**Magnetic wheeled crawler for water jetting**

**Who needs it and why**
- Contractors who strip paint and rust from steel tanks and ship sides. Today people do this from scaffolding with hand lances.
- The crawler carries the jetting nozzle over decks and upright walls, and the operator steers it from a distance.

**What it must do**
- Clean a strip at least 1,250 mm wide in one pass.
- Travel at 5 m/min or more, and turn on the spot on a wall.
- With the nozzle straight ahead, move it remotely from within 30 mm of the plate to 150 mm above it.
- Take 490 N of recoil at the nozzle.
- On a wall of 12 mm plate under 1 mm of paint, with 200 N of hose drag, hold at least 1.5 times the force that would peel it off. Cross 3 mm weld seams.
- Stay in place when power fails.
- Come off the steel with hand tools and a hoist.

**What it must fit**
- Water: 3,000 bar, 30 l/min, M30 x 2 supply connection.
- Power: 48 V and 1,920 W (40 A) from the customer's cabinet, 60 A for 5 s.
- A 610 mm manhole, with the jetting tool taken off.
- Two attachment points for fall arresters.

**Limits**
- 150 kg at most, ready to work.
- Salt water, spray and grit all day. The customer's mechanics service it.

**Volume and cost**
- 40 a year.
- Parts and outside work below €30,000 each. Processes and suppliers are open.

**Design reasoning**

**What tries to pull it off the wall**

I start with the wall, because everything else hangs on it. My weight budget is 131 kg, or 1,285 N. Suppose the centre of mass stands 0.2 m off the plate, the hose drags with 200 N at 0.5 m, and the nozzle recoils with 490 N at 0.735 m ahead of the rear axle. The front axle then has to be held with (257 + 100 + 360) / 0.344 = 2.1 kN on a wheelbase of 344 mm. The brief's factor of 1.5 makes that 3.1 kN.

Electromagnets would drop the machine when power fails, so the magnets are permanent. Magnets inside the wheels would have to pull through the tyre, which is 16.5 mm thick where it grips. Instead a flat pack hangs under each axle, 9 mm above the steel with the tyres unloaded. Each has six neodymium blocks, 37 mm wide and 20 mm high, under a 16 mm steel yoke. They lie N S S N N S, because wide poles reach further across a gap. The front blocks are 140 mm long and the rear ones 80, since recoil peels the front. I estimate that the front pack holds 4.0 kN on 1 mm of paint and 3.2 kN with the tyres on a 3 mm seam of bare steel.

The machine must also come off. One M16 x 2 screw per pack raises it from 9 to 21 mm in six turns, made with a ring spanner. Four 25 mm pins guide the pack and take the roll when one end rides up.

**Sweeping wide and still passing a manhole**

A cross slide for a 1,250 mm strip needs a rail about that long, with seals against grit. An arm needs one rotary joint. With 715 mm from swing axis to lance and 62° each way, the lance covers 2 × 715 × sin 62° = 1,263 mm. The outer jets, 74 mm off the spin axis, bring the strip to 1,410 mm. Boom and lance sit in split clamps and come off for the manhole.

The boom is aluminium tube, 55 mm outside and 45 inside. At the edge of its root clamp the recoil bends it with 490 × 0.667 = 327 N m, or 36 MPa.

The swing drive hangs in a cradle that tilts from −3° to 17° on two stainless cheeks. A self-locking screw actuator behind the carrier moves it. The recoil acts 575 mm ahead of the pivot and asks 282 N m; with the arm's weight I allow 350. The actuator's 1,200 N on a lever of at least 0.39 m gives about 470 N m, and I rate it at 455. The travel uses 139 mm of its 140 mm stroke.

**One drive, five times**

On a wall the wheels push against 1,485 N of weight and hose. Rolling resistance, at 8 % of about 10 kN of magnet pull, adds 800 N. That is 2,285 × 0.145 / 4 = 83 N m a wheel.

Straight gear motors across the carrier don't fit: there are 267 mm between the tyres, and an axle's two motors in line, with their tubes and noses, need over 400. So the motors lie lengthwise and turn the corner through a worm pair. A 220 W brushless motor gives 0.35 N m. Through a 24 to 1 planetary stage and a 38 to 1 worm this becomes 0.35 × 24 × 0.9 × 38 × 0.55 = 158 N m at 6.6 rpm. The worm wastes almost half the power, but gives its ratio in one stage at 50 mm centres.

The front motors lie 100 mm below the rear ones, so they pass each other. A motor's nose ends 286 mm from its own axle, and the other axle's gear housing begins at 292.

The swing uses the same drive, set to 108 N m. On a wall it lifts about 13 kg at no more than 0.5 m, or 64 N m. Five equal drives a machine make 200 a year, and this is my largest answer to the cost limit. At that number the aluminium housings are still milled and their covers turned; I pay for no casting pattern. Worm pairs, bearings and motors are bought.

Each stub axle runs in two taper roller bearings. A pack passing over a weld may pull with 10 kN, so a front wheel carries 5 kN. That bends the axle to about 100 MPa at its 30 mm bearing seat and 115 at the keyway in its 25 mm hub seat.

**A frame that the wheels try to fold**

The same 5 kN acts 130 mm outside the middle of a spine plate and rolls its top inward with 650 N m. A strut above each axle and the magnet bridge below it, 131.5 mm apart, take this as a couple of 4.9 kN. The two spines are 12 mm aluminium plate, laser cut and drilled.

Wheels are laser-cut stainless discs in a rolled and turned rim. The tyre is vulcanised on, and its compression mould is the only mould I pay for. Guards are stainless pipe with bought weld elbows, 510 mm across. The cheeks are duplex 2205 and are welded to the rear guard with 2209 filler.

At the end of a sweep the arm twists the cheeks. Reamed dowels take that into the axle plates and on into the gear housings. The price is that these pieces are reamed together and marked as sets, so a mechanic can't swap one alone.

**3,000 bar through a turning joint**

The jets push back with 0.5 kg/s × 775 m/s = 390 N, inside the 490 N. Tilted by 2° they turn the nozzle bar with 390 × sin 2° × 0.0605 = 0.82 N m, so it needs no motor. An eddy-current brake inside the swivel keeps it near 1,500 rpm.

The pressure acts on a 5 mm stem only: 300 MPa × 19.6 mm² = 5.9 kN of thrust. Two angular contact bearings in tandem carry that, for an estimated 1,000 hours. A larger stem would cost bearing life fast, since thrust grows with its square. The stem runs in a floating carbide bush on a film of water, and the leakage drains away before it reaches the bearings.

The pressure pieces that I draw, from inlet block to nozzle bar, are stainless 15-5 PH, aged to H1025. Hardened 420 would pit in salt water if left wet, and rinsing alone is no safeguard at 3,000 bar, where a pit can start a crack and a burst would hit whoever stands near. 15-5 PH is tougher and bears salt water better, and the pieces are still rinsed and dried after work. The spindle's stem is stressed most: 500 MPa of tension round its bore and 300 of pressure across it make 800, and the steel yields at 1,000. That covers steady pressure only; fatigue from the pump's starts has still to be worked out. The steel galls on itself, so the threads go together with anti-seize paste. It is also softer than 420, so the spindle's wear in the carbide bush and under its lip seal has to be tested.

**Cables, assembly, service**

The umbilical enters at the rear and its feed runs along the middle to a sealed box on top of the spines, just behind the front axle. Each drive gets one 6 mm cable for power, brake and bus. The hose arches from the root clamp into the top of the lance, so it swings with the arm.

Assembly starts with the left spine, both bridges and the struts, then the right spine. Drives, magnet packs, end plates and the box follow. Wheels, guards, cradle and arm come last. Motor leads are plugged in before the tube noses close, because there is no room for that on the carrier.

**Check against the brief**

- Strip: met, 1,410 mm.
- Speed: met, 6 m/min, and about 5.8 with the front tyres pressed flat by 4 mm.
- Turning on the spot: to be tested. On a dry wall I estimate 160 N m a wheel, just over the 158 rated but under the 250 peak, so only for short turns; the motors' heating has to set how short. The lowest magnet setting is for thin plate; on thick bare steel turning would use the full peak.
- Nozzle height: met straight ahead, from 24 mm at −3° to about 237 at 17°. Tilt moves the nozzle less at the ends of the sweep. For a level sweep the bar passes 54 mm up, and the lance is slid down by hand for less.
- Recoil: to be tested. Boom and tilt actuator carry it by the sums above. At the end of a sweep I estimate up to 209 MPa in the 12 mm cheeks, about the yield of stainless 316. So they are cut from duplex 2205, which yields at about 450 MPa: 450 / 209 = 2.15 times the stress.
- Hold: missed on painted seams by estimate, the rest to be tested. With the arm straight ahead I estimate a factor of 1.9 on paint and 1.5 on a bare seam, but 2.9 / 2.1 = 1.4 on a painted one. At the end of a sweep the machine tips sideways over its tyres, with 490 × 0.83 + 357 = 764 N m against about 6 kN × 0.2 m from both packs: 1.6 on paint, and (2.9 + 2.1) × 0.2 / 0.764 = 1.3 with the front tyres on a painted seam. Painted seams thus miss 1.5: the magnets must grow, and the turning torque be worked out again.
- Seams: to be tested. The loaded front pack clears a 3 mm seam by about 2 mm, and by less as the weld draws it down: at 10 kN the tyres sink about 3.7 × 10 / 6.9 = 5.4 mm, which leaves 0.6. The tyre's stiffness must be settled first.
- Power failure: grip not shown. The magnets need none, every drive has a spring brake, and the actuator locks itself. The brakes hold 0.5 × 24 × 38 = 456 N m a wheel against 54. On a wall the tyres then need a friction of 1,485 / 10,000 = 0.15, or about 0.17 on paint; what they have when wet has to be measured.
- Removal: to be tested. Raised packs on a 20 mm plastic board should hold about 0.3 kN.
- Water: connection met; pressure and flow to be tested. The nozzle bar's crossing bores are the critical place, so they are rounded and pre-stressed at 6,000 bar.
- Power: met, about 30 A rated and 46 A peak.
- Manhole: met. With the arm off and the cradle tilted nose up, nothing stands more than about 285 mm from the centre of the 610 mm opening.
- Mass: met by the budget, 131 kg against 150; the first machine has to be weighed.
- Fall arresters: two eyes with 36 mm holes are there; strength to be tested.
- Salt water and grit: to be tested. Stainless, anodised aluminium and sealed covers serve it; the nickel-plated yokes and the stub axles, swing shaft, tie rod and swivel bearings of stainless 420 are the weak spots.
- Service: open. Whether the buyer's mechanics can work with spares in reamed sets has to be asked.
- Cost: not costed; a priced parts list must come before release. The shared drive, laser-cut plate and single mould serve it.

design.py (build123d, millimetres) builds the pieces and their assembly, and ends with product, the parts list, where each made piece names the folder of its shop programs. Its other words: bodies: what moves as one, the first standing still; joins: how the copies of a body hold; joints: a tree, each at 0 in the pose drawn; stops: copies that meet at the end of a range; loops: pins that close a linkage; couples: gears, screws, belts and cables; rolls: how it runs on the floor; cables: drawn only; order: each copy with the way it comes from, and how far; show: about six seconds of the product at work; along: threaded on before the wire is fixed; yearly: how many are made in a year; spec: the ratings, loads, sizes and flows of such a product; drives: what moves each axis; tools: tool points with their payload; tolerances: datums, sizes and fits that matter, by piece. Part 1 of 4:

FILE: design.py
"""Magnetic carrier with the tilting swing arm for water jetting. The front is -x, the left side -y."""
import math
from collections import namedtuple

from build123d import *


# ---- Carrier
AXLE_X, AXLE_Z = 172, 145
TYRE_D, TYRE_W, WHEEL_Y = 290, 65, 166
LUGS, LUG_H, LUG_ANGLE, GROOVE_W, GROOVE_DRAFT = 36, 4, 35, 3, 32  # flanks sloped for a mould of four segments
RIM_D, RIM_T, DISC_PLAY = 257, 5, 0.2  # the rim is turned true after rolling; the play is a side
DISC_T, SPOKES, SPOKE_W, SPOKE_END_R = 6, 10, 25, 114
DIMPLE_R, DIMPLE = (47, 82), (5, 0.2)  # two on each spoke of the outer disc
HUB_D, HUB_W, HUB_SPIGOT, HUB_SEAT = 72, 18, 40, 25
HUB_HOLES = [(28 * math.cos(math.radians(a)), 28 * math.sin(math.radians(a))) for a in range(-6, 354, 60)]
WASHER_D, WASHER_BORE, WASHER_T, WASHER_SCREW_R, WASHER_TAP = 40, 13, 6, 16, 8  # under the hub nut, with six small screws round it
FRONT_PHASE, REAR_PHASE = 126, 10
DRIVE_Y = 74
SPINE_T, SPINE_LOW, SPINE_HIGH, SPINE_END = 12, 60, 227, 234
AXLE_PLATE_T, GUARD_BOLTS, GUARD_BOLT_L = 6, [(90, -41), (90, 41)], 30
# At the end of a sweep the arm turns a cheek with up to 530 N m. Two dowels take that into the axle plate (4.9 kN each: 62 MPa of shear, 82 on the hole),
# and two more into the gear housing; the bolts only hold the plates together. Each pair of holes is reamed through both pieces, bolted up and marked as a set
CHEEK_DOWELS, CHEEK_DOWEL, PLATE_DOWELS, PLATE_DOWEL = [(61, -68), (61, 68)], (10, 20), [(-38, 58), (38, 58)], (8, 14)
CHEEK_REAM = CHEEK_DOWEL[0] - 0.02  # its dowels, ground to m6, are always tight in the cheek
END_T, END_R, END_W, END_FLANGE, END_LOW = 4, 5, 211, 34, SPINE_LOW
END_SCREW_Z, SOCKET_Z, SOCKET_D = (68, 205), 161, 32  # the umbilical's angled plug passes under the tilt actuator's motor
STRUT_D, STRUT_Z, STRUT_TAP = 20, 212.5, 16

# ---- Worm drive, the same at the four wheels and the swing: z is its output, the worm lies along x
# Worm and wheel are a matched set: a ground worm in a throated wheel of aluminium bronze, whose flanks bear 660 MPa and see 480 at 158 N m
CENTRES, MODULE, TEETH, PRESSURE, BACKLASH, FACE = 50, 2, 38, 20, 0.2, 20
LEAD, TIP_PLAY = round(math.pi * MODULE, 3), 0.2 * MODULE
WHEEL_PITCH_D, WHEEL_D = TEETH * MODULE, 81
WORM_PITCH_D = 2 * CENTRES - WHEEL_PITCH_D
WORM_D, WORM_ROOT, WORM_L = WORM_PITCH_D + 2 * MODULE, WORM_PITCH_D - 2 * (MODULE + TIP_PLAY), 15
PLANETARY = 24
CASE_L, CASE_T, CASE_LOW, CASE_HIGH, CASE_R = 52, 32, -54, 82, 8  # half its length and thickness, its edges
CAVITY_D, WORM_BORE, WORM_SEAT, PILOT_D, PILOT_L = 82, 35, 44, 48, 8.2
MOUNT_HOLES = [(-42, -44), (42, -44), (30, 74), (-30, 74)]
COVER_D, COVER_T, BOSS_D, BOSS_END, COVER_BOLT_R = 106, 5, 70, 54, 47
CAP_T, CAP_BOLT_R, FLANGE_W, FLANGE_T, FLANGE_BOLT = 5, 23, 62, 6, 24
JOURNAL, NECK, BEARING_IN, BEARING_OUT, BEARING_D, SEAL_D, SEAL_Z = 30, 35, 24, 41, 55, 47, 44
WORM_JOURNAL, WORM_BEARING_W, STUB_D = 15, 11.75, 12
OUTPUT_SEAT_D, WORM_SEAT_D, CUP_SEAT_D = JOURNAL + 0.01, WORM_JOURNAL + 0.01, BEARING_D - 0.02  # k6, k6 and N7
OUTPUT_SHIM, WORM_SHIM = 1, 0.5  # chosen to leave 0.02 to 0.05 of end play in each pair of taper bearings
TUBE_GROOVE, TUBE_MOUTH = 47.4, 50.6  # for an O-ring 47 x 2
TUBE_D, TUBE_THREAD, TUBE_FROM, TUBE_TO, NOSE_END, NOSE_FLAT, NOSE_FLAT_FROM, NOSE_GLAND = 54, 50, 68, 248, 286, 22, 254, 268
TUBE_RINGS = (222, 229, 236)  # shallow grooves round its end
NOSE_FROM, NOSE_SEAT, NOSE_MOUTH, NOSE_GROOVE, NOSE_RING_Z, NOSE_SCREW_Z = 232, 48, 48.8, 44, 234, 243.5
MOTOR_D, MOTOR_PILOT, MOTOR_BOLT_R = 42, 26, 17.5
GEARHEAD_Z, STATOR_Z, BRAKE_Z, ENCODER_Z, DRIVER_Z, DRIVER_END, DRIVER_D = 78, 126, 198, 220, 230, 244, 36
PLAY, LOOSE = 0.04, 0.3  # of spigots, taken off the shaft; loose where a laser or the quench sets the size
SPINE_Y = DRIVE_Y - CASE_T - SPINE_T  # inner faces of the spine plates
BRACKET_Y, BRACKET_T, CHEEK_T = DRIVE_Y + CASE_T + AXLE_PLATE_T, 8, 12
HUB_Z, HUB_IN, HUB_OUT = WHEEL_Y - DRIVE_Y, -31, HUB_W / 2 + DISC_T
# keys: width, height, length, depth in the shaft, depth in the hub (DIN 6885)
BIG_KEY, SMALL_KEY = (8, 7, 40, 4, 3.3), (4, 4, 12, 2.5, 1.8)
HUB_KEY_Z, WORM_KEY_Z = HUB_Z - 8.5, 52.5

# ---- Magnet carriages: x from the axle toward the carrier's nearer end. Six blocks lie N S S N N S, and these wide poles reach far
# Gaps are those over unloaded tyres, and so the ones at which an axle lifts off. On plate of 12 mm or more the front pack then holds 4.45 kN,
# 4.0 on 1 mm of paint and 3.2 with the tyres on a 3 mm seam; jetting on a wall with 200 N of hose asks 2.0. The rear pack holds 2.35 kN, and 1.0 is asked.
# The tread of 70 Shore A sinks under the pull: the front pack stands 5.3 clear and pulls 6.9 kN, the rear one 6.7 and 3.1. At the narrowest gaps, for thin plate,
# both stand 4 clear. At the widest they hold 1.3 and 0.6 kN, and 0.3 together once the carrier is driven onto a plastic board of 20 mm to be lifted off.
GAP, GAPS_LEAST, GAP_MOST = 9, (8, 7), 21  # pairs: front and rear
MAGNET_LS, MAGNET_W, MAGNET_H, MAGNETS, MAGNET_PITCH, MAGNET_SCREW_X = (140, 80), 37, 20, 6, 37.4, 25
PACK_W = MAGNETS * MAGNET_PITCH + 2  # inside the tray that skid and sides make
SKID_T, SKID_R, SKID_FLATS, SKID_RAMP, SKID_ANGLE = 1.5, 2, [length + 2 for length in MAGNET_LS], 24.5, 50  # the ramps end under the yoke
YOKE_X, YOKE_W, YOKE_T, YOKE_SCREW_X, SIDE_T, SIDE_REACH = (-90, 112), PACK_W - LOOSE, 16, 55, 5, 27
YOKE_L, MAGNET_TOP = YOKE_X[1] - YOKE_X[0], SKID_T + MAGNET_H
YOKE_Z = GAP + MAGNET_TOP
# The bridge is a T: its stem lies between the spines, its wings stand outside the end plate
BRIDGE_X, WING_X, WING_Y, WING_R, BRIDGE_T, SLOT_W, SLOT_Z = -58, (72, 112), 100, 6, 30, 26, 72
BRIDGE_TOP, BRIDGE_SCREW_X, BRIDGE_SCREW_Z, BRIDGE_DOWEL = SPINE_LOW + BRIDGE_T, 50, 81, (12, 24)
# Two guide pins stand beside the lift screw and one in each wing. A pack that rides up with one end is rolled with up to 490 N m: 90 MPa in the pins, 33 in the bushes
GUIDE_X, WING_GUIDE_Y, GUIDE_D, GUIDE_BUSH_D, GUIDE_TAP, FOOT_D = 34, 80, 25, 28, 18, 30
GUIDE_L = BRIDGE_TOP - GAPS_LEAST[0] - MAGNET_TOP  # the stop washers on the two inner pins land on the bridge at the narrowest gap
STOP_WASHER, STOP_SHIM_T = (13, 35, 5), GAPS_LEAST[0] - GAPS_LEAST[1]
LIFT_D, LIFT_PITCH, LIFT_SHANK, LIFT_NUT_D, LIFT_WASHER_T = 16, 2, 18, 24, 1.5
LIFT_COLLAR, CLIP_Z, CLIP = SLOT_Z - 3, SLOT_Z - 1.6, (12, 23, 1.3)
LIFT_TIP, LIFT_TOP = GAP_MOST + MAGNET_TOP + 1, 134  # its hexagon stands above the stop screws at every gap
LIFT_NUT_H = LIFT_COLLAR - GAP_MOST - MAGNET_TOP  # meets the screw's collar at the widest gap

# ---- Guards: pipe 26.9 x 2.6 (3/4 inch) with long-radius weld elbows
GUARD_W, PIPE_D, PIPE_WALL, ELBOW_R = 510, 26.9, 2.6, 38
GUARD_Y = (GUARD_W - PIPE_D) / 2
FRONT_BARS, REAR_BARS = ((-178, 323), (-345, 82)), ((223, 309), (423, 77))  # upper and lower bar, x and z
SADDLE_D = PIPE_D + 0.06
EYE_D, EYE_HOLE, EYE_OFF, EYE_FOOT, EYE_AT = 58, 36, 37, 42, 155
LUG_D, LUG_OFF, LUG_AT = 36, 30, 148
ANCHOR, ANCHOR_HOLE, ANCHOR_GAP = (394, 92), 12.1, 26  # lower pin of the tilt actuator

# ---- Electrical box: z from its underside
BOX_X, BOX_Z, BOX_L, BOX_W, BOX_H, BOX_WALL, BOX_R = -110, 248, 108, 248, 32, 8, 4
BOX_FLOOR, LEDGE_Z, WELL_L, POCKET_R, GLAND_Z, GASKET_T, LID_T = 4, 8, 68, 7, 19, 2, 3
LID_Z = BOX_H + 0.8 * GASKET_T  # the gasket is squeezed by a fifth
LID_HOLES = [(s * (BOX_L - BOX_WALL) / 2, y) for s in (-1, 1) for y in (-118, -40, 40, 118)] + [(0, s * (BOX_W - BOX_WALL) / 2) for s in (-1, 1)]
EARTH_X, EARTH_Z, EARTH_TAP = 46, 12, 7.2  # the earthing screw in the left wall
BOX_FEET = [(x, s * (SPINE_Y + SPINE_T / 2)) for x in (-25, 25) for s in (-1, 1)]
REAR_GLANDS, FRONT_GLANDS, REAR_SOCKETS, FRONT_SOCKETS = (-90, 90), (-70, -18, 18), (-58, 58), (58, 90)
BOARD_L, BOARD_W, BOARD_T, BOARD_R = 86, 220, 1.6, 3
BOARD_HOLES = [(x, y) for x in (-39, 39) for y in (-106, -38, 38, 106)]
TERMINAL_X, SIGNAL_Y = 33, 22  # the backs of the board's plugs, which lie flat and face the walls
HEADER_X, HEADER_Z, FEED_HEADER_X = 22, 16, 10  # the mouths of their headers
# Mini-Fit headers of the five drives, the tilt actuator and the converter: the wall that each faces, its y and its pins
HEADERS = [*[(1, y, 6) for y in REAR_SOCKETS], (-1, -20, 6), (-1, 20, 6), (-1, FRONT_GLANDS[0], 8), *[(1, y, 4) for y in REAR_GLANDS]]
PEG_D, PEG_OFF = 3, {4: (0,), 6: (-4.2, 4.2), 8: (-6.3, 6.3)}
PEG_HOLES = [(side * (TERMINAL_X - 17), y + off) for side, y, pins in HEADERS for off in PEG_OFF[pins]] + [(TERMINAL_X - 14.3, SIGNAL_Y + off) for off in (-2.35, 2.35)]
CONVERTER_HOLES = [(x, y) for x in (207, 219) for y in (-62, 62)]

# ---- Cradle: its origin is the tilt pivot, x along the boom to the rear
PIVOT, TILT = (11, 402), 10.3
TILT_LIMITS = (-3, 17)  # the actuator's end switches: at the lower one the spinning bar, as set, clears flat steel by 12
CRADLE_Y, CRADLE_T, DECK_T, FLOOR_T, SPACER_L = 92, 10, 15, 12, 11
DECK_X, FLOOR_X = (30, 255), (72, 196)
SWING_X, SWING_Z, SWING_RANGE = 140, -DECK_T - SPACER_L - CASE_T, 65  # the controller sweeps 3 degrees short of the buffers
BUFFER_R, BUFFER_D, BUFFER_H, FINGER_W, FINGER_END, FINGER_T = 64, 25, 17, 20, 70, 6  # the finger stands to the right, under the root clamp
BUFFER_SCREW, BUFFER_BORE = 10, 10.5  # tightened to 32 N m, it clamps the buffer's steel sleeve to the deck
BUFFER_ANGLE = math.radians(SWING_RANGE) + math.asin((BUFFER_D + FINGER_W) / 2 / BUFFER_R)
BUFFERS = [(SWING_X + s * BUFFER_R * math.sin(BUFFER_ANGLE), BUFFER_R * math.cos(BUFFER_ANGLE)) for s in (-1, 1)]
FINGER_HOLES = [(-34, 23), (34, 23)]
FLOOR_Z = SWING_Z - CASE_T - SPACER_L - FLOOR_T
FLOOR_SCREWS = (89, 120, 151)
DECK_SCREWS = (*FLOOR_SCREWS, 241)
SENSORS = [(227, -36), (227, 36)]  # the boom's tail passes 7.5 above them
TIE, TIE_D, ACTUATOR_EYE_W = (398, 60), 16, 24
PIVOT_D, PIVOT_BUSH_D, PIVOT_FLANGE, PIVOT_TUBE_D, PIVOT_HEX = 25, 28, 35, 40, 24
PILOT_PIN_D, PILOT_SEAT = 17, 12  # the pivot bolt's pilot, through the cradle's side and into the pivot bar

# ---- Arm: x from the swing axis, z as in the cradle
ARM_D, ARM_BORE, BOOM_Z, BOOM_TAIL, REACH = 55, 45, 54, 122, 715
CLAMP_D, CLAMP_FLATS, CLAMP_H, CLAMP_GAP, CLAMP_SINK = 96, 84, 38, 1, 3
ARM_WALL = (ARM_D - ARM_BORE) / 2
SPIGOT_D, SPIGOT_L, CAP_THREAD = 46, 55, 48  # the tubes' ends are bored for the cross clamp and threaded for the caps
CLAMP_HOLES = [(x, y) for x in (-19, 19) for y in (-34, 34)]
STRAP_HOLES = [(0, -25), (0, 25)]
SHAFT_FLANGE_D, SHAFT_FLANGE_T, SHAFT_FILLET = 68, 8, 6  # the flange grows out of the neck in a ground fillet
SHAFT_SCREWS = [(x, y) for x in (-10, 10) for y in (-27, 27)]  # class A4-80, tightened to 10 N m
SHAFT_DOWEL, SHAFT_SEAT = (0, 28), 16
SHAFT_TOP = BOOM_Z - CLAMP_H + SHAFT_FLANGE_T - SWING_Z
BOOM_L, BOOM_SCREW = REACH - CLAMP_H + BOOM_TAIL, 31
LANCE_TOP, LANCE_BOTTOM, SLEEVE_TOP, SLEEVE_BOTTOM, SLEEVE_D = 200, -213, -160, -274, 66
SLEEVE_L, SLEEVE_SCREW_Z = SLEEVE_TOP - SLEEVE_BOTTOM, 105
PINCH_X, PINCH_Z, PINCH_W, PINCH_END, PINCH_H, SLIT = 37, (14, 44), 26, 45, 58, 2
HOSE_Z, HOSE_D, HOSE_BORE, HOSE_RISE, HOSE_R1, HOSE_R2 = 112, 18, 5, 56, 170, 190
BLOCK_X, BLOCK_L, BLOCK_W, BLOCK_H, PORT_D, PORT_L = 4, 46, 36, 38, 18, 12
STRAP_L, STRAP_W, STRAP_T = 30, 76, 6
BLOCK_Z = BOOM_Z + CLAMP_H
# nozzle bar: x along it, z from its top
BAR_DROP, BAR_ANGLE, BAR_L, BAR_W, BAR_H, BAR_STEP, BAR_CROWN, BAR_FOOT = 12, 103, 188, 34, 62, 18, 16, 62
WINDOW_L, WINDOW_H, WINDOW_Z, WINDOW_R = 80, 22, -42, 5
GALLERY_D, GALLERY_Z, FEED_D, JETS, JET_ANGLE, JET_D, JET_L, JET_WAY = 4, -25, 3.5, (47, 56, 65, 74), 2, 6, 8, 3
BAR_CAP_W, BAR_CAP_H, BAR_CAP_T, BAR_CAP_LIP, BAR_CAP_Z, BAR_SCREW_PITCH = 40, 51, 10, 4, -40, 13
CAGE_D, CAGE_MAGNETS, CAGE_ROWS, BRAKE_MAGNET_D, BRAKE_MAGNET_H, BRAKE_MAGNET_SINK = 36, 8, (41.5, 52.5), 8, 5, 5.5
BAR_THREAD, BAR_PITCH, BAR_THREAD_L, PLUG_D, PLUG_L = 14, 1, 12, 8, 10
CONE_D, CONE_L, WEEP_D = 8, 2.6, 2  # the 60 degree seats of the M18 x 1.5 fittings, and the weep holes between each seat and its thread
# Sizes: core and depth of the tapped hole, mouth of the seat, bore behind it, tip of the nose, depth of the weep hole
Seat = namedtuple("Seat", "core depth mouth bore tip weep")
SEAT_ANGLE, NOSE_ANGLE = 60, 58
JET_SEAT, PLUG_SEAT, SPINDLE_SEAT = Seat(5, 11, 3.9, JET_WAY, 3.3, 9.7), Seat(6.8, 13, 5.9, GALLERY_D, 4.6, 11.6), Seat(13, 14.5, 9.5, FEED_D, 7, 13.2)


def ring_of(radius, count=4, start=45):
    return [(radius * math.cos(math.radians(start + 360 * k / count)), radius * math.sin(math.radians(start + 360 * k / count))) for k in range(count)]


def groove(d, root, z, width):
    return [(d, z), (root, z), (root, z + width), (d, z + width)]


def cone_length(across, angle):
    """The length over which a cone widens by that much."""
    return across / 2 / math.tan(math.radians(angle / 2))


def seat_depth(seat, d):
    """How far below its port's face a seat has that diameter."""
    return seat.depth + (seat.core - seat.mouth) * POINT + cone_length(seat.mouth - d, SEAT_ANGLE)


def seat_nose(seat, d, face=0):
    """The two corners of the nose that seals in a seat: its tip, and where it has grown to that diameter."""
    tip = face - seat_depth(seat, seat.tip)
    return [(seat.tip, tip), (d, tip + cone_length(d - seat.tip, NOSE_ANGLE))]


def sunk_foot(d):
    """The countersunk foot and the press fit of what goes into the yoke from below."""
    return [(FOOT_D - 1.2, 0.2), (FOOT_D - 1.2, 0.6), (d + 0.04, (FOOT_D - d - 0.04) / 2), (d + 0.04, YOKE_T)]


WASHER_HOLES = ring_of(WASHER_SCREW_R, 6, 30)
COVER_HOLES, CAP_HOLES, MOTOR_HOLES = ring_of(COVER_BOLT_R), ring_of(CAP_BOLT_R), ring_of(MOTOR_BOLT_R, start=0)
FLANGE_HOLES = [(x, y) for x in (-FLANGE_BOLT, FLANGE_BOLT) for y in (-FLANGE_BOLT, FLANGE_BOLT)]
PITCH = {3: 0.5, 4: 0.7, 5: 0.8, 6: 1, 8: 1.25, 10: 1.5, 12: 1.75, 16: 2}
CLEAR = {4: 4.5, 5: 5.5, 6: 6.6, 8: 9, 10: 11}  # ISO 273
SEAT = {4: 7.5, 5: 9.5, 6: 10.5, 8: 14}  # counterbores for ISO 4762
SINK = {5: 11.2, 6: 13.44, 8: 17.92}  # ISO 10642
REAM_SHORT = 0.5  # what a reamer leaves of a blind hole
POINT = math.tan(math.radians(31)) / 2  # height of a drill's point over its diameter

# ---- Turned sections: the outside and the inside, each as corners (diameter, z, chamfer) with z rising
COVER_OUTSIDE = [(CAVITY_D - PLAY, 22, 1), *groove(CAVITY_D - PLAY, 78.8, 26, 2.7), (CAVITY_D - PLAY, CASE_T), (COVER_D, CASE_T, 0.3),
                 (COVER_D, CASE_T + COVER_T, 0.5), (BOSS_D, CASE_T + COVER_T), (BOSS_D, BOSS_END, 1)]
COVER_SEAT = [(CUP_SEAT_D, 22, 0.8), (CUP_SEAT_D, BEARING_OUT), (SEAL_D, BEARING_OUT, 0.6), (SEAL_D, SEAL_Z + 7)]
SEAL_COVER = (COVER_OUTSIDE, [*COVER_SEAT, (NECK + 2, SEAL_Z + 7), (NECK + 2, BOSS_END)])  # the lip keeps the jets off the seal
END_COVER = (COVER_OUTSIDE, [*COVER_SEAT, (0, SEAL_Z + 7), (0, BOSS_END)])
CAP_NOSE = WORM_SEAT + WORM_SHIM
WORM_CAP = ([(WORM_BORE - PLAY, CAP_NOSE, 0.5), *groove(WORM_BORE - PLAY, 32.6, 47.5, 2), (WORM_BORE - PLAY, CASE_L), (56, CASE_L, 0.3), (56, CASE_L + CAP_T, 0.5)],
            [(30, CAP_NOSE), (30, CAP_NOSE + 2), (0, CAP_NOSE + 2), (0, CASE_L + CAP_T)])
MOTOR_FLANGE = ([(PILOT_D - PLAY, WORM_SEAT, 0.4), *groove(PILOT_D - PLAY, 45.6, 48.8, 2), (PILOT_D - PLAY, CASE_L), (84, CASE_L), (84, CASE_L + FLANGE_T),
                 (TUBE_D, CASE_L + FLANGE_T), (TUBE_D, TUBE_FROM), (TUBE_GROOVE, TUBE_FROM), (TUBE_GROOVE, TUBE_FROM + 3), (TUBE_THREAD, TUBE_FROM + 3), (TUBE_THREAD, GEARHEAD_Z, 1)],
                [(MOTOR_PILOT, WORM_SEAT, 0.3), (MOTOR_PILOT, GEARHEAD_Z, 0.3)])
MOTOR_SCREW_Z = GEARHEAD_Z - 12
MOTOR_TUBE = ([(TUBE_D, TUBE_FROM, 0.4), *[corner for z in TUBE_RINGS for corner in groove(TUBE_D, TUBE_D - 0.8, z, 1.5)], (TUBE_D, TUBE_TO, 0.4)],
              [(TUBE_MOUTH, TUBE_FROM, 0.4), (TUBE_MOUTH, TUBE_FROM + 3), (TUBE_THREAD, TUBE_FROM + 3), (TUBE_THREAD, TUBE_FROM + 11), (50.4, TUBE_FROM + 11), (50.4, TUBE_FROM + 14), (47, TUBE_FROM + 14),
               (47, NOSE_FROM - 1), (NOSE_SEAT, NOSE_FROM - 1), (NOSE_SEAT, NOSE_SCREW_Z - 4), (NOSE_MOUTH, NOSE_SCREW_Z - 2.5), (NOSE_MOUTH, TUBE_TO, 0.4)])
# The lead goes through the loose gland and onto the driver. Then the nose is pushed in, aimed, and locked by two set screws in its groove
MOTOR_NOSE = ([(NOSE_SEAT - PLAY, NOSE_FROM, 0.5), *groove(NOSE_SEAT - PLAY, 44.8, NOSE_RING_Z, 2.7), (NOSE_SEAT - PLAY, NOSE_SCREW_Z - 1.5), (NOSE_GROOVE, NOSE_SCREW_Z - 1.5),
               (NOSE_GROOVE, NOSE_SCREW_Z + 2), (NOSE_MOUTH - PLAY, NOSE_SCREW_Z + 2), (NOSE_MOUTH - PLAY, TUBE_TO), (TUBE_D, TUBE_TO, 0.4), (TUBE_D, NOSE_END, 1.5)],
              [(DRIVER_D + 2, NOSE_FROM, 0.3), (DRIVER_D + 2, TUBE_TO - 2), (32, TUBE_TO - 2), (32, NOSE_END - 6), (0, NOSE_END - 6), (0, NOSE_END)])
WORM_SHOULDER, WORM_STUB = WORM_SEAT - WORM_BEARING_W, 45
WORM = ([(WORM_SEAT_D, -43.5, 0.5), (WORM_SEAT_D, -WORM_SHOULDER), (18.4, -WORM_SHOULDER), (18.4, -WORM_L), (WORM_D, -WORM_L, 2), (WORM_D, WORM_L, 2), (18.4, WORM_L),
         (18.4, WORM_SHOULDER), (WORM_SEAT_D, WORM_SHOULDER), (WORM_SEAT_D, WORM_STUB, 0.5), (STUB_D - 0.02, WORM_STUB), (STUB_D - 0.02, 60, 0.5)], [])
COUPLING = ([(21, 45.2, 0.5), (21, 75.5, 0.5)], [(STUB_D, 45.2, 0.3), (STUB_D, 75.5, 0.3)])
WHEEL_LOW, WHEEL_BORE = OUTPUT_SHIM - BEARING_IN, JOURNAL + 0.02
WHEEL_BLANK = ([(41, WHEEL_LOW, 0.5), (41, -FACE / 2), (WHEEL_D, -FACE / 2), (WHEEL_D, FACE / 2), (41, FACE / 2), (41, BEARING_IN, 0.5)],
               [(WHEEL_BORE, WHEEL_LOW, 0.5), (WHEEL_BORE, BEARING_IN, 0.5)])
SHAFT_END = -BEARING_OUT - 8
SHAFT_FOOT = [(JOURNAL, SHAFT_END, 1), (JOURNAL, -BEARING_OUT + 0.5), (27.7, -BEARING_OUT + 0.5), (27.7, -BEARING_OUT + 3.5), (OUTPUT_SEAT_D, -BEARING_OUT + 3.5), (OUTPUT_SEAT_D, BEARING_OUT), (NECK, BEARING_OUT, 0.8)]
AXLE_SHOULDER = HUB_Z + HUB_OUT - 1
STUB_AXLE = ([*SHAFT_FOOT, (NECK, HUB_Z + HUB_IN, 0.5), (HUB_SEAT - 0.02, HUB_Z + HUB_IN), (HUB_SEAT - 0.02, AXLE_SHOULDER, 0.8), (9.4, AXLE_SHOULDER), (9.4, AXLE_SHOULDER + 3.5),
              (12, AXLE_SHOULDER + 3.5), (12, AXLE_SHOULDER + 25, 1.2)], [])
SWING_SHAFT = ([*SHAFT_FOOT, (NECK, SHAFT_TOP - SHAFT_FLANGE_T), (SHAFT_FLANGE_D - LOOSE, SHAFT_TOP - SHAFT_FLANGE_T, 0.5), (SHAFT_FLANGE_D - LOOSE, SHAFT_TOP, 0.5)], [])
SLINGER_TOP = SHAFT_TOP - SHAFT_FLANGE_T
SLINGER = ([(62, BOSS_END + 2, 0.5), (62, SLINGER_TOP - 1, 0.5), (50, SLINGER_TOP - 1), (50, SLINGER_TOP)], [(NECK + 0.1, BOSS_END + 2, 0.3), (NECK + 0.1, SLINGER_TOP, SHAFT_FILLET)])
HUB = ([(HUB_SPIGOT - LOOSE, HUB_IN, 1), (HUB_SPIGOT - LOOSE, -HUB_W / 2), (HUB_D, -HUB_W / 2, 0.5), (HUB_D, HUB_W / 2, 0.5), (HUB_SPIGOT - LOOSE, HUB_W / 2), (HUB_SPIGOT - LOOSE, HUB_OUT, 0.5)],
       [(HUB_SEAT, HUB_IN, 0.5), (HUB_SEAT, HUB_OUT, 0.3)])
RIM = ([(RIM_D, -TYRE_W / 2), (RIM_D, TYRE_W / 2)], [(RIM_D - 2 * RIM_T, -TYRE_W / 2, 1), (RIM_D - 2 * RIM_T, TYRE_W / 2, 1)])
STRUT = ([(STRUT_D, -SPINE_Y, 0.5), (STRUT_D, SPINE_Y, 0.5)], [])
LIFT_HEAD = BRIDGE_TOP + LIFT_WASHER_T
# Its nut is packed with waterproof grease and its head turns on PTFE: 18 N m raise the front pack from the gap as drawn, 33 if the thread has been washed dry
LIFT_SCREW = ([(LIFT_D, LIFT_TIP, 1.3), (LIFT_D, LIFT_COLLAR - 3.5), (13, LIFT_COLLAR - 3.5), (13, LIFT_COLLAR), (LIFT_SHANK - 0.1, LIFT_COLLAR),
               *groove(LIFT_SHANK - 0.1, CLIP[0], CLIP_Z, CLIP[2] + 0.05), (LIFT_SHANK - 0.1, LIFT_HEAD), (30, LIFT_HEAD, 0.3), (30, LIFT_TOP, 0.5)], [])
LIFT_HEX, LIFT_HEX_H = 17, 11
LIFT_NUT = ([*sunk_foot(LIFT_NUT_D), (LIFT_NUT_D - 1, YOKE_T + 2), (LIFT_NUT_D - 1, LIFT_NUT_H, 0.5)], [(LIFT_D, 0.2), (LIFT_D, LIFT_NUT_H)])
GUIDE_PIN = ([*sunk_foot(GUIDE_D), (GUIDE_D - 0.1, YOKE_T + 1), (GUIDE_D - 0.1, GUIDE_L, 1)], [])
PIVOT_GRIP = BRACKET_Y + CHEEK_T + 2 - CRADLE_Y - CRADLE_T  # leaves 0.5 between the bush's flange and the head
# tightened to 70 N m, its shoulder presses the cradle's side with 90 MPa
PIVOT_BOLT = ([(16, -44, 1.5), (16, -21), (13, -21), (13, -17), (16.2, -17), (PILOT_PIN_D - PLAY, -16), (PILOT_PIN_D - PLAY, 0), (PIVOT_D - 0.06, 0, 0.3), (PIVOT_D - 0.06, PIVOT_GRIP),
               (PIVOT_FLANGE, PIVOT_GRIP, 0.3), (PIVOT_FLANGE, PIVOT_GRIP + 13, 0.5)], [])
PIVOT_HEX_H = 10
PIVOT_RING_PLAY = 0.3  # at each of its faces
PIVOT_RING_L = BRACKET_Y - CRADLE_Y - CRADLE_T - 2 * PIVOT_RING_PLAY
PIVOT_RING = ([(38, 0, 0.5), (38, PIVOT_RING_L, 0.5)], [(PIVOT_BUSH_D + 0.3, 0, 0.5), (PIVOT_BUSH_D + 0.3, PIVOT_RING_L, 0.5)])  # it sits on the bush's inner end
PIVOT_FLOOR = CRADLE_Y - PILOT_SEAT
PIVOT_TUBE = ([(PIVOT_TUBE_D, -CRADLE_Y, 0.5), (PIVOT_TUBE_D, CRADLE_Y, 0.5)],
              [(PILOT_PIN_D, -CRADLE_Y, 0.5), (PILOT_PIN_D, -PIVOT_FLOOR), (0, -PIVOT_FLOOR), (0, PIVOT_FLOOR), (PILOT_PIN_D, PIVOT_FLOOR), (PILOT_PIN_D, CRADLE_Y, 0.5)])
TIE_ROD = ([(TIE_D, -CRADLE_Y, 0.5), (TIE_D, CRADLE_Y, 0.5)], [])
TIE_SLEEVE_L = CRADLE_Y - ACTUATOR_EYE_W / 2 - 0.3
SPACER = ([(15, 0, 0.4), (15, SPACER_L, 0.4)], [(CLEAR[8], 0), (CLEAR[8], SPACER_L)])
ANCHOR_SLEEVE = ([(15.9, -ANCHOR_GAP / 2, 0.4), (15.9, ANCHOR_GAP / 2, 0.4)], [(ANCHOR_HOLE, -ANCHOR_GAP / 2), (ANCHOR_HOLE, ANCHOR_GAP / 2)])
CLAMP_BLANK = ([(CLAMP_D, CLAMP_GAP), (CLAMP_D, CLAMP_H, 0.8)], [])
ROOT_SEAT, ROOT_DOWEL = CLAMP_H - SHAFT_FLANGE_T, (SHAFT_DOWEL[0], -SHAFT_DOWEL[1])
ROOT_BLANK = (CLAMP_BLANK[0], [(0, CLAMP_GAP), (0, ROOT_SEAT), (SHAFT_FLANGE_D, ROOT_SEAT), (SHAFT_FLANGE_D, CLAMP_H, 0.5)])
CROSS_BLANK = ([*CLAMP_BLANK[0], (SPIGOT_D - 0.1, CLAMP_H), (SPIGOT_D - 0.1, CLAMP_H + SPIGOT_L, 1)], [])
LANCE_L = LANCE_TOP - LANCE_BOTTOM
BOOM_END, LANCE_END = [[(ARM_BORE, z - 16), (CAP_THREAD + 0.4, z - 16), (CAP_THREAD + 0.4, z - 13), (CAP_THREAD, z - 13), (CAP_THREAD, z)] for z in (BOOM_L, LANCE_L)]
BOOM_TUBE = ([(ARM_D, 0, 0.4), (ARM_D, BOOM_L, 0.4)], [(SPIGOT_D, 0, 0.5), (SPIGOT_D, SPIGOT_L + 2), (ARM_BORE, SPIGOT_L + 2), *BOOM_END])
LANCE_TUBE = ([(ARM_D, 0, 0.4), (ARM_D, LANCE_L, 0.4)], [(ARM_BORE, 0), *LANCE_END])
CAP_STUB = [(CAP_THREAD, -12, 1), (CAP_THREAD, -3), (45.6, -3), (45.6, 0), (ARM_D, 0)]
BOOM_CAP = ([*CAP_STUB, (ARM_D, 8, 3)], [])
LANCE_CAP = ([*CAP_STUB, (ARM_D, 11, 0.5)], [(30, -12, 1), (30, 11, 2)])
SLEEVE_BLANK = ([(94, 0), (94, PINCH_H), (SLEEVE_D - 1, PINCH_H), (SLEEVE_D - 1, SLEEVE_L, 1)], [(ARM_D, 0, 0.5), (ARM_D, SLEEVE_L, 0.8)])
# The swivel, z from the sleeve's lower end
# 3000 bar on the stem press the spindle down with 5.9 kN, which two angular contact bearings in tandem carry for 1000 hours at 1500 rpm.
# The stem runs on a film of water in a floating carbide bush, and so without drag. What passes, under 1 l/min, is kept from the bearings by a lip seal and leaves by the drain.
# The bush has 0.2 of room all round in the inlet nut, four times the nut's own play, so the stem alone centres it. An O-ring round its foot seals it to the backup disc.
# The nut is done up with 250 N m: its ground foot presses that disc with 55 kN against the water's 36, and the body, which is vented there, never sees the pressure.
# Eight jets pass 30 l/min and turn the bar with 0.82 N m. At 1500 rpm whirling the water takes 0.29, bearings and lip seal 0.2, the eddy brake 0.33.
SWIVEL_STEP, SWIVEL_NECK, SWIVEL_TOP, SWIVEL_FLATS = LANCE_BOTTOM - SLEEVE_BOTTOM, 44, 133, (41, 26)
THRUST_Z, THRUST_SIZE, UPPER_Z, UPPER_SIZE, LIP_Z, LIP_SIZE = (10, 22), (17, 40, 12), 60, (17, 35, 10), 74, (10, 19, 7)  # sizes: bore, outside, width
COLLAR_Z, WEB_LOW, WEB_TOP, WEB_BORE = UPPER_Z + UPPER_SIZE[2], LIP_Z + LIP_SIZE[2], 92, 12
BACKUP_D, BACKUP_TOP, NUT_THREAD_D, NUT_LOW = 24, 97, 30, 107
STEM_D, STEM_LOW, STEM_SEAL_D, STEM_SEAL_H = 5, 85, 10, 16
SPINDLE_BORE, NECK_BORE, STEM_BORE = 6, 4, 2.5  # the stem's bore costs 80 bar
DRAINS = ((5, WEB_LOW + 3), (3, BACKUP_TOP))  # diameter and height of drain and vent
SWIVEL_BODY = ([(ARM_D - 0.02, 0, 0.5), (ARM_D - 0.02, SWIVEL_STEP, 0.5), (SWIVEL_NECK, SWIVEL_STEP), (SWIVEL_NECK, SWIVEL_TOP, 1)],
               [(44, 0), (44, 7), (44.4, 7), (44.4, THRUST_Z[0]), (THRUST_SIZE[1], THRUST_Z[0], 0.5), (THRUST_SIZE[1], UPPER_Z), (UPPER_SIZE[1], UPPER_Z, 0.5), (UPPER_SIZE[1], COLLAR_Z),
                (31, COLLAR_Z), (31, LIP_Z), (LIP_SIZE[1], LIP_Z, 0.5), (LIP_SIZE[1], WEB_LOW), (WEB_BORE, WEB_LOW), (WEB_BORE, WEB_TOP), (BACKUP_D, WEB_TOP),
                (BACKUP_D, NUT_LOW - 4, 0.5), (NUT_THREAD_D + 0.4, NUT_LOW - 4), (NUT_THREAD_D + 0.4, NUT_LOW), (NUT_THREAD_D, NUT_LOW), (NUT_THREAD_D, SWIVEL_TOP)])
RING_NUT = ([(44, 0, 1), (44, 7, 1), (39, 7), (39, 10, 0.3)], [(17.4, 0, 0.3), (17.4, 9), (33, 9), (33, 10)])
RING_NUT_HOLES, SPANNER_HOLE = ring_of(14, 2, 0), (4, 5)
SEAL_TOP = BACKUP_TOP + STEM_SEAL_H
POCKET_D, POCKET_TOP, STEM_RING_D, STEM_RING_H = STEM_SEAL_D + 0.4, SEAL_TOP + 0.2, 12.4, 2  # for an O-ring 10 x 1.5
SPINDLE_NOSE, SPINDLE_THREAD_END = seat_nose(SPINDLE_SEAT, 12, -BAR_DROP), 2 - BAR_DROP - BAR_THREAD_L
SPINDLE_TIP, STEM_TOP, SPINDLE_FLATS = SPINDLE_NOSE[0][1], SEAL_TOP - 1, (15, 3 - BAR_DROP, 8)
# ground, for the bearings, the lip seal and the bush: diameter, from, to
SPINDLE_SEATS = [(THRUST_SIZE[0] + 0.01, THRUST_Z[0], COLLAR_Z), (LIP_SIZE[0], LIP_Z - 1, STEM_LOW), (STEM_D - 0.02, STEM_LOW, STEM_TOP)]
(BEARING_SEAT, _, _), (LIP_SEAT, COLLAR_TOP, _), (STEM_SEAT, _, _) = SPINDLE_SEATS
SPINDLE_BORE_TOP, NECK_BORE_TOP = COLLAR_Z - 4, STEM_LOW - 2
SPINDLE = ([*SPINDLE_NOSE, (12, SPINDLE_THREAD_END - 1), (BAR_THREAD, SPINDLE_THREAD_END),
            (BAR_THREAD, -BAR_DROP), (12, -BAR_DROP), (12, 3 - BAR_DROP), (16.7, 3 - BAR_DROP, 0.3), (16.7, THRUST_Z[0]), (BEARING_SEAT, THRUST_Z[0]), (BEARING_SEAT, COLLAR_Z),
            (21, COLLAR_Z), (21, COLLAR_TOP, 0.5), (LIP_SEAT, COLLAR_TOP), (LIP_SEAT, STEM_LOW, 1), (STEM_SEAT, STEM_LOW), (STEM_SEAT, STEM_TOP, 0.3)],
           [(SPINDLE_BORE, SPINDLE_TIP), (SPINDLE_BORE, SPINDLE_BORE_TOP), (NECK_BORE, SPINDLE_BORE_TOP + (SPINDLE_BORE - NECK_BORE) * POINT), (NECK_BORE, NECK_BORE_TOP),
            (STEM_BORE, NECK_BORE_TOP + (NECK_BORE - STEM_BORE) * POINT), (STEM_BORE, STEM_TOP)])
CAGE_LOW, CAGE_HIGH = THRUST_Z[1] + THRUST_SIZE[2], UPPER_Z  # between the bearings
CAGE = ([(22, CAGE_LOW), (22, CAGE_LOW + 1.5), (CAGE_D, CAGE_LOW + 1.5, 0.3), (CAGE_D, CAGE_HIGH - 1.5, 0.3), (22, CAGE_HIGH - 1.5), (22, CAGE_HIGH)], [(16.98, CAGE_LOW, 0.3), (16.98, CAGE_HIGH, 0.3)])
BRAKE_SLEEVE = ([(40 - PLAY, CAGE_LOW, 0.3), (40 - PLAY, CAGE_HIGH, 0.3)], [(CAGE_D + 1, CAGE_LOW), (CAGE_D + 1, CAGE_HIGH)])
BACKUP_DISC = ([(BACKUP_D - 0.1, WEB_TOP, 0.5), (BACKUP_D - 0.1, BACKUP_TOP, 0.5)], [(STEM_D + 0.5, WEB_TOP), (STEM_D + 0.5, BACKUP_TOP)])
INLET_HEX, INLET_HEX_Z, NIPPLE_TOP = 32, (SWIVEL_TOP + 2, SWIVEL_TOP + 11), SWIVEL_TOP + 26
INLET_NUT = ([(BACKUP_D - 0.1, BACKUP_TOP, 1), (BACKUP_D - 0.1, NUT_LOW), (NUT_THREAD_D, NUT_LOW, 1.3), (NUT_THREAD_D, SWIVEL_TOP - 2), (27, SWIVEL_TOP - 2), (27, INLET_HEX_Z[0]), *[(37, z, 0.5) for z in INLET_HEX_Z],
              (15.6, INLET_HEX_Z[1]), (15.6, NIPPLE_TOP - PORT_L), (PORT_D, NIPPLE_TOP - PORT_L), (PORT_D, NIPPLE_TOP, 1)],
             [(STEM_RING_D, BACKUP_TOP), (STEM_RING_D, BACKUP_TOP + STEM_RING_H), (POCKET_D, BACKUP_TOP + STEM_RING_H), (POCKET_D, POCKET_TOP), (HOSE_BORE, POCKET_TOP),
              (HOSE_BORE, NIPPLE_TOP - CONE_L), (CONE_D, NIPPLE_TOP)])


def chamfered(parts):
    """A turned section's outside and inside as (radius, z) points, with the chamfers cut."""
    outside, inside = parts
    inside = inside or [(0, outside[0][1]), (0, outside[-1][1])]
    loop = [(p[0] / 2, p[1], p[2] if len(p) > 2 else 0) for p in (*outside, *inside[::-1])]
    cut = []
    for k, (r, z, c) in enumerate(loop):
        ways = [(n[0] - r, n[1] - z) for n in (loop[k - 1], loop[(k + 1) % len(loop)])]
        cut.append([(r + c * a / math.hypot(a, b), z + c * b / math.hypot(a, b)) for a, b in ways] if c else [(r, z)])
    return sum(cut[:len(outside)], []), sum(cut[len(outside):], [])[::-1]


def section(parts):
    """The sketch that a turned piece is revolved from."""
    outside, inside = chamfered(parts)
    with BuildSketch(Plane.XZ) as sketch:
        Polygon(*outside, *inside[::-1], align=None)
    return sketch.sketch


def outline(corners, radius=0):
    """A flat shape from corners (x, y) or (x, y, radius)."""
    turn = sum(a[0] * b[1] - b[0] * a[1] for a, b in zip(corners, [*corners[1:], corners[0]]))
    with BuildSketch() as sketch:
        Polygon(*[c[:2] for c in (corners if turn > 0 else corners[::-1])], align=None)
        for corner in corners:
            if r := corner[2] if len(corner) > 2 else radius:
                fillet(sketch.vertices().sort_by_distance((*corner[:2], 0))[0], r)
    return sketch.sketch


def nose(before, centre, radius, after):
    """The corner between two points whose rounding is a circle about that centre; the outline runs clockwise."""
    rays = []
    for (x, y, *_), side in ((before, 1), (after, -1)):
        angle = math.atan2(centre[1] - y, centre[0] - x) + side * math.asin(radius / math.dist((x, y), centre))
        rays.append((x, y, math.cos(angle), math.sin(angle)))
    (ax, ay, au, av), (bx, by, bu, bv) = rays
    run = ((bx - ax) * bv - (by - ay) * bu) / (au * bv - av * bu)
    return ax + run * au, ay + run * av, radius


def turned(parts):
    with BuildPart() as piece:
        revolve(section(parts), Axis.Z)
    return piece.part


def facing(at, way):
    """The place at a point whose z axis points that way."""
    return Location(Plane(origin=at, z_dir=way))


def holes(places, d, depth, core=None, core_depth=None, sink=0, point=True):
    """Drilled holes that run down the z axis of each place: d to depth, then the tap's core to core_depth; sink is a 90 degree countersink."""
    last, end = core or d, core_depth or depth
    wall = [(last, -end), *([(core, -depth), (d, -depth)] if core else []), *([(d, (d - sink) / 2), (sink, 0)] if sink else [(d, 0)])]
    with BuildPart() as drill:
        with BuildSketch(Plane.XZ):
            Polygon((0, -end - last * POINT * point), *[(across / 2, z) for across, z in wall], (0, 0), align=None)
        revolve(axis=Axis.Z)
    return [drill.part.moved(place) for place in places]


def tapped(places, d, depth, pitch=None):
    """Blind threads: drilled three pitches deeper than they are tapped."""
    pitch = pitch or PITCH[d]
    return holes(places, d, depth, tap_drill(d, pitch), depth + 3 * pitch)


def reamed(places, d, depth):
    """Blind dowel holes: drilled a little narrower and deeper than they are reamed."""
    return holes(places, d, depth, d - 0.2, depth + REAM_SHORT, sink=d + 1)


def tap_drill(d, pitch=None):
    return round(d - (pitch or PITCH[d]) + 0.01, 1)


def on(z, points, up=1):
    return [facing((x, y, z), (0, 0, up)) for x, y in points]

def keyway(shaft_d, key, z):
    """The round-ended slot of a parallel key, in the +x side of a shaft."""
    with BuildPart() as slot:
        with BuildSketch(Plane.YZ.offset(shaft_d / 2 - key[3])):
            with Locations((0, z)):
                SlotOverall(key[2], key[0], rotation=90)
        extrude(amount=key[1])
    return slot.part


def keyslot(bore, key):
    """The broached slot of a parallel key, in the +x side of a bore."""
    with BuildPart() as slot:
        Box(bore / 2 + key[4], key[0], 200, align=(Align.MIN, Align.CENTER, Align.CENTER))
    return slot.part


def flats_waste(flats, z, height):
    """What the mill takes off a round to leave two flats for a spanner."""
    with BuildPart() as waste:
        with BuildSketch(Plane.XY.offset(z)):
            Circle(flats)
            Rectangle(flats, 3 * flats, mode=Mode.SUBTRACT)
        extrude(amount=height)
    return waste.part


def hexagon_waste(flats, z, height):
    """What the mill takes off a round head to leave a hexagon."""
    with BuildPart() as waste:
        with BuildSketch(Plane.XY.offset(z)):
            Circle(flats)
            RegularPolygon(flats / 2, 6, major_radius=False, mode=Mode.SUBTRACT)
        extrude(amount=height)
    return waste.part


# ================================================================ worm drive
CASE_OUTLINE = [(-CASE_L, CASE_LOW, CASE_R), (CASE_L, CASE_LOW, CASE_R), (CASE_L, CASE_HIGH, 2), (-CASE_L, CASE_HIGH, 2)]
COVER_TAP, CAP_TAP, FLANGE_TAP, PLATE_REAM = 12.5, 8.5, 11.5, PLATE_DOWEL[1] - AXLE_PLATE_T + 0.5


def make_gear_housing():
    cap_end, motor_end = [facing((CASE_L, CENTRES, 0), (1, 0, 0))], [facing((-CASE_L, CENTRES, 0), (-1, 0, 0))]
    with BuildPart() as housing:
        extrude(outline(CASE_OUTLINE), CASE_T, both=True)
        add(holes(on(CASE_T, [(0, 0)]), CAVITY_D, 2 * CASE_T, sink=CAVITY_D + 1.6) + holes(on(-CASE_T, [(0, 0)], -1), CAVITY_D, 2, sink=CAVITY_D + 1.6, point=False), mode=Mode.SUBTRACT)
        add(holes(cap_end, WORM_BORE, 2 * CASE_L, sink=WORM_BORE + 1.2, point=False), mode=Mode.SUBTRACT)
        add(holes(motor_end, PILOT_D, PILOT_L, sink=PILOT_D + 0.8, point=False), mode=Mode.SUBTRACT)
        add(holes(on(CASE_T, MOUNT_HOLES), CLEAR[8], 2 * CASE_T), mode=Mode.SUBTRACT)
        add(reamed(on(CASE_T, PLATE_DOWELS) + on(-CASE_T, PLATE_DOWELS, -1), PLATE_DOWEL[0], PLATE_REAM), mode=Mode.SUBTRACT)  # both faces, for left and right
        add(tapped(on(CASE_T, COVER_HOLES) + on(-CASE_T, COVER_HOLES, -1), 5, COVER_TAP), mode=Mode.SUBTRACT)
        add(tapped([facing((CASE_L, CENTRES + y, z), (1, 0, 0)) for y, z in CAP_HOLES], 4, CAP_TAP), mode=Mode.SUBTRACT)
        add(tapped([facing((-CASE_L, CENTRES + y, z), (-1, 0, 0)) for y, z in FLANGE_HOLES], 5, FLANGE_TAP), mode=Mode.SUBTRACT)
    return housing.part


def cover(parts):
    with BuildPart() as piece:
        revolve(section(parts), Axis.Z)
        add(holes(on(CASE_T + COVER_T, COVER_HOLES), CLEAR[5], COVER_T, point=False), mode=Mode.SUBTRACT)
    return piece.part


def make_seal_cover():
    return cover(SEAL_COVER)


def make_end_cover():
    return cover(END_COVER)


def make_worm_cap():
    with BuildPart() as cap:
        revolve(section(WORM_CAP), Axis.Z)
        add(holes(on(CASE_L + CAP_T, CAP_HOLES), CLEAR[4], CAP_T, point=False), mode=Mode.SUBTRACT)
    return cap.part


FLANGE_OUTLINE = [(x * FLANGE_W / 2, y * FLANGE_W / 2, 7) for x, y in ((-1, -1), (1, -1), (1, 1), (-1, 1))]


def make_motor_flange():
    with BuildPart() as flange:
        revolve(section(MOTOR_FLANGE), Axis.Z)
        extrude(outline(FLANGE_OUTLINE), GEARHEAD_Z, mode=Mode.INTERSECT)
        add(holes(on(CASE_L + FLANGE_T, FLANGE_HOLES), CLEAR[5], FLANGE_T), mode=Mode.SUBTRACT)
        add(holes(on(0, MOTOR_HOLES, -1), SEAT[4], MOTOR_SCREW_Z, CLEAR[4], GEARHEAD_Z), mode=Mode.SUBTRACT)
    return flange.part


NOSE_SCREWS = [facing((x, y, NOSE_SCREW_Z), (x, y, 0)) for x, y in ring_of(TUBE_D / 2)[1:3]]


def make_motor_tube():
    with BuildPart() as tube:
        revolve(section(MOTOR_TUBE), Axis.Z)
        add(holes(NOSE_SCREWS, 3, 5), mode=Mode.SUBTRACT)
    return tube.part


def make_motor_nose():
    with BuildPart() as nose:
        revolve(section(MOTOR_NOSE), Axis.Z)
        with Locations((NOSE_FLAT, 0, NOSE_FLAT_FROM)):
            Box(TUBE_D, TUBE_D, TUBE_D, align=(Align.MIN, Align.CENTER, Align.MIN), mode=Mode.SUBTRACT)
        add(holes([facing((NOSE_FLAT, 0, NOSE_GLAND), (1, 0, 0))], 12, 10), mode=Mode.SUBTRACT)  # M12 x 1.5 cable gland
    return nose.part


def half_thread(radius):
    """Half the thickness of the worm's thread at that distance from its axis."""
    return LEAD / 4 + (WORM_PITCH_D / 2 - radius) * math.tan(math.radians(PRESSURE))


def make_worm():
    start, root, top = -3 * LEAD, WORM_ROOT / 2, WORM_D / 2 + 0.5
    with BuildPart() as gap:
        with BuildLine() as path:
            Helix(LEAD, LEAD, root, center=(0, 0, start))
        with BuildSketch(Plane.XZ):
            Polygon(*[(r, start + s * (LEAD / 2 - half_thread(r))) for r, s in ((root, -1), (top, -1), (top, 1), (root, 1))], align=None)
        sweep(path=path.line, is_frenet=True)
    with BuildPart() as worm:
        revolve(section(WORM), Axis.Z)
        for turn in range(6):
            add(gap.part.moved(Pos(0, 0, turn * LEAD)), mode=Mode.SUBTRACT)
        add(keyway(STUB_D, SMALL_KEY, WORM_KEY_Z), mode=Mode.SUBTRACT)
    return worm.part


def tooth_gap(z):
    """What the worm's thread sweeps out of the wheel at that height as it passes through the mesh."""
    pitch_r, reach = WHEEL_PITCH_D / 2, WORM_D / 2 + TIP_PLAY
    root = CENTRES - math.sqrt(reach ** 2 - z ** 2)

    def flank(r, side):
        swept = []
        for turn in (math.radians(k / 4) for k in range(-140, 141)):
            off = CENTRES - r * math.cos(turn)
            if (out := math.hypot(off, z)) < reach + 0.01:
                swept.append(half_thread(out) + BACKLASH / 2 + side * (pitch_r * turn - r * math.sin(turn) - LEAD * math.atan2(z, off) / math.tau))
        angle = side * max(swept) / pitch_r
        return r * math.sin(angle), r * math.cos(angle)

    left, right = [[flank(root + (WHEEL_D / 2 + 0.5 - root) * k / 4, side) for k in range(5)] for side in (-1, 1)]
    with BuildSketch(Plane.XY.offset(z)) as gap:
        with BuildLine():
            Spline(left)
            Line(left[-1], right[-1])
            Spline(right)
            Line(left[0], right[0])
        make_face()
    return gap.sketch


def make_worm_wheel():
    with BuildPart() as gap:
        loft([tooth_gap((FACE + 0.4) * (k / 6 - 0.5)) for k in range(7)])
    with BuildPart() as wheel:
        revolve(section(WHEEL_BLANK), Axis.Z)
        Torus(CENTRES, WORM_PITCH_D / 2 - MODULE, mode=Mode.SUBTRACT)  # the throat
        with PolarLocations(0, TEETH):
            add(gap.part, mode=Mode.SUBTRACT)
        add(keyslot(JOURNAL, BIG_KEY), mode=Mode.SUBTRACT)
    return wheel.part


def make_coupling():
    with BuildPart() as coupling:
        revolve(section(COUPLING), Axis.Z)
        add(keyslot(STUB_D, SMALL_KEY), mode=Mode.SUBTRACT)
    return coupling.part


def make_stub_axle():
    with BuildPart() as axle:
        revolve(section(STUB_AXLE), Axis.Z)
        add([keyway(JOURNAL, BIG_KEY, 0), keyway(HUB_SEAT, BIG_KEY, HUB_KEY_Z)], mode=Mode.SUBTRACT)
    return axle.part


def make_swing_shaft():
    with BuildPart() as shaft:
        revolve(section(SWING_SHAFT), Axis.Z)
        fillet(shaft.edges().filter_by(GeomType.CIRCLE).filter_by_position(Axis.Z, SLINGER_TOP - 0.1, SLINGER_TOP + 0.1).sort_by(SortBy.RADIUS)[0], SHAFT_FILLET)
        add(keyway(JOURNAL, BIG_KEY, 0), mode=Mode.SUBTRACT)
        add(holes(on(SHAFT_TOP, [*SHAFT_SCREWS, SHAFT_DOWEL]), 6, SHAFT_FLANGE_T), mode=Mode.SUBTRACT)
    return shaft.part


def make_slinger():
    return turned(SLINGER)


# ================================================================ wheels
def make_hub():
    """Bore and keyway are cut in the welded wheel."""
    with BuildPart() as hub:
        revolve(section(HUB), Axis.Z)
        add(keyslot(HUB_SEAT, BIG_KEY), mode=Mode.SUBTRACT)
        add(holes(on(HUB_W / 2, HUB_HOLES), 6, HUB_W) + tapped(on(HUB_OUT, WASHER_HOLES), 4, WASHER_TAP), mode=Mode.SUBTRACT)
    return hub.part


def washer_sketch():
    with BuildSketch() as washer:
        Circle(WASHER_D / 2)
        Circle(WASHER_BORE / 2, mode=Mode.SUBTRACT)
    return washer.sketch


def make_hub_washer():
    with BuildPart() as washer:
        extrude(washer_sketch(), WASHER_T)
        add(holes(on(WASHER_T, WASHER_HOLES), CLEAR[4], WASHER_T), mode=Mode.SUBTRACT)
    return washer.part


def disc_sketch():
    half = math.pi / SPOKES
    apex = SPOKE_W / 2 / math.sin(half)
    with BuildSketch() as window:
        Polygon((apex, 0), (2 * SPOKE_END_R, -(2 * SPOKE_END_R - apex) * math.tan(half)), (2 * SPOKE_END_R, (2 * SPOKE_END_R - apex) * math.tan(half)), align=None)
        Circle(SPOKE_END_R, mode=Mode.INTERSECT)
        fillet(window.vertices(), 3)
    with BuildSketch() as disc:
        Circle(RIM_D / 2 - RIM_T - DISC_PLAY)
        Circle(HUB_SPIGOT / 2, mode=Mode.SUBTRACT)
        with PolarLocations(0, SPOKES, start_angle=180 / SPOKES):
            add(window.sketch, mode=Mode.SUBTRACT)
    return disc.sketch


def make_inner_disc():
    with BuildPart() as disc:
        extrude(disc_sketch(), DISC_T)
    return disc.part


DIMPLES = [at for radius in DIMPLE_R for at in ring_of(radius, SPOKES, 0)]


def make_outer_disc():
    with BuildPart() as disc:
        extrude(disc_sketch(), DISC_T)
        add(holes(on(DISC_T, HUB_HOLES), CLEAR[6], DISC_T, sink=SINK[6]) + holes(on(DISC_T, DIMPLES), *DIMPLE), mode=Mode.SUBTRACT)
    return disc.part


def make_rim():
    return turned(RIM)


def make_tyre():
    """Herringbone tread of 70 Shore A, vulcanised onto the welded wheel: the grooves of the two sides are staggered and meet past the middle."""
    floor, slant = TYRE_D / 2 - LUG_H, math.radians(LUG_ANGLE)
    past = math.pi * TYRE_D / LUGS / 4 / math.tan(slant)
    middle, length = (TYRE_W / 2 - past) / 2, (TYRE_W / 2 + past) / math.cos(slant)
    widths = [(floor + h, GROOVE_W / 2 + h * math.tan(math.radians(GROOVE_DRAFT))) for h in (-1.5, LUG_H + 1)]
    with BuildPart() as cutter:
        with BuildSketch(Plane.XY.offset(-length / 2)):
            Polygon(*[(r, -w) for r, w in widths], *[(r, w) for r, w in widths[::-1]], align=None)
        extrude(amount=length + 6)
    with BuildPart() as tyre:
        revolve(section(([(TYRE_D, -TYRE_W / 2, 2), (TYRE_D, TYRE_W / 2, 2)], [(2 * floor - 1, -TYRE_W / 2), (2 * floor - 1, TYRE_W / 2)])), Axis.Z)
        for side in (0, 1):
            lay = Pos(0, 0, middle * (1 - 2 * side)) * Rot(180 - LUG_ANGLE if side else LUG_ANGLE, 0, 0)
            add([cutter.part.moved(Rot(0, 0, (k + side / 2) * 360 / LUGS) * lay) for k in range(LUGS)], mode=Mode.SUBTRACT)
        Cylinder(floor, TYRE_W)
        Cylinder(RIM_D / 2, TYRE_W, mode=Mode.SUBTRACT)
    return tyre.part


# ================================================================ frame; plates are drawn in x and z of the carrier
SPINE_THREADS = [(s * (AXLE_X + x), AXLE_Z + s * y) for s in (-1, 1) for x, y in MOUNT_HOLES]
SPINE_SINKS = [(s * AXLE_X + x, z) for s in (-1, 1) for x, z in ((-BRIDGE_SCREW_X, BRIDGE_SCREW_Z), (BRIDGE_SCREW_X, BRIDGE_SCREW_Z), (0, STRUT_Z))]
SPINE_DOWELS = [(s * AXLE_X, BRIDGE_SCREW_Z) for s in (-1, 1)]
SPINE_END_HOLES = [facing((s * SPINE_END, z, SPINE_T / 2), (s, 0, 0)) for s in (-1, 1) for z in END_SCREW_Z]
SPINE_TOP_HOLES = [facing((BOX_X + x, BOX_Z, SPINE_T / 2), (0, 1, 0)) for x, _ in BOX_FEET[::2]]
SPINE_TAP = 14


def spine_sketch():
    corners = [(-SPINE_END, SPINE_LOW, 4), (SPINE_END, SPINE_LOW, 4), (SPINE_END, SPINE_HIGH, 8), (125, SPINE_HIGH, 20), (95, 200, 20), (-35, 200, 20), (BOX_X + 42, BOX_Z, 6),
               (BOX_X - 42, BOX_Z, 6), (BOX_X - 60, SPINE_HIGH, 12), (-SPINE_END, SPINE_HIGH, 8)]
    with BuildSketch() as plate:
        add(outline(corners))
        with Locations((-AXLE_X, AXLE_Z), (AXLE_X, AXLE_Z)):
            Circle(COVER_D / 2 + 0.2, mode=Mode.SUBTRACT)
        with Locations(*[(s * (NOSE_GLAND - AXLE_X), AXLE_Z - s * CENTRES) for s in (-1, 1)]):
            Circle(13, mode=Mode.SUBTRACT)  # the motors' glands reach through
    return plate.sketch
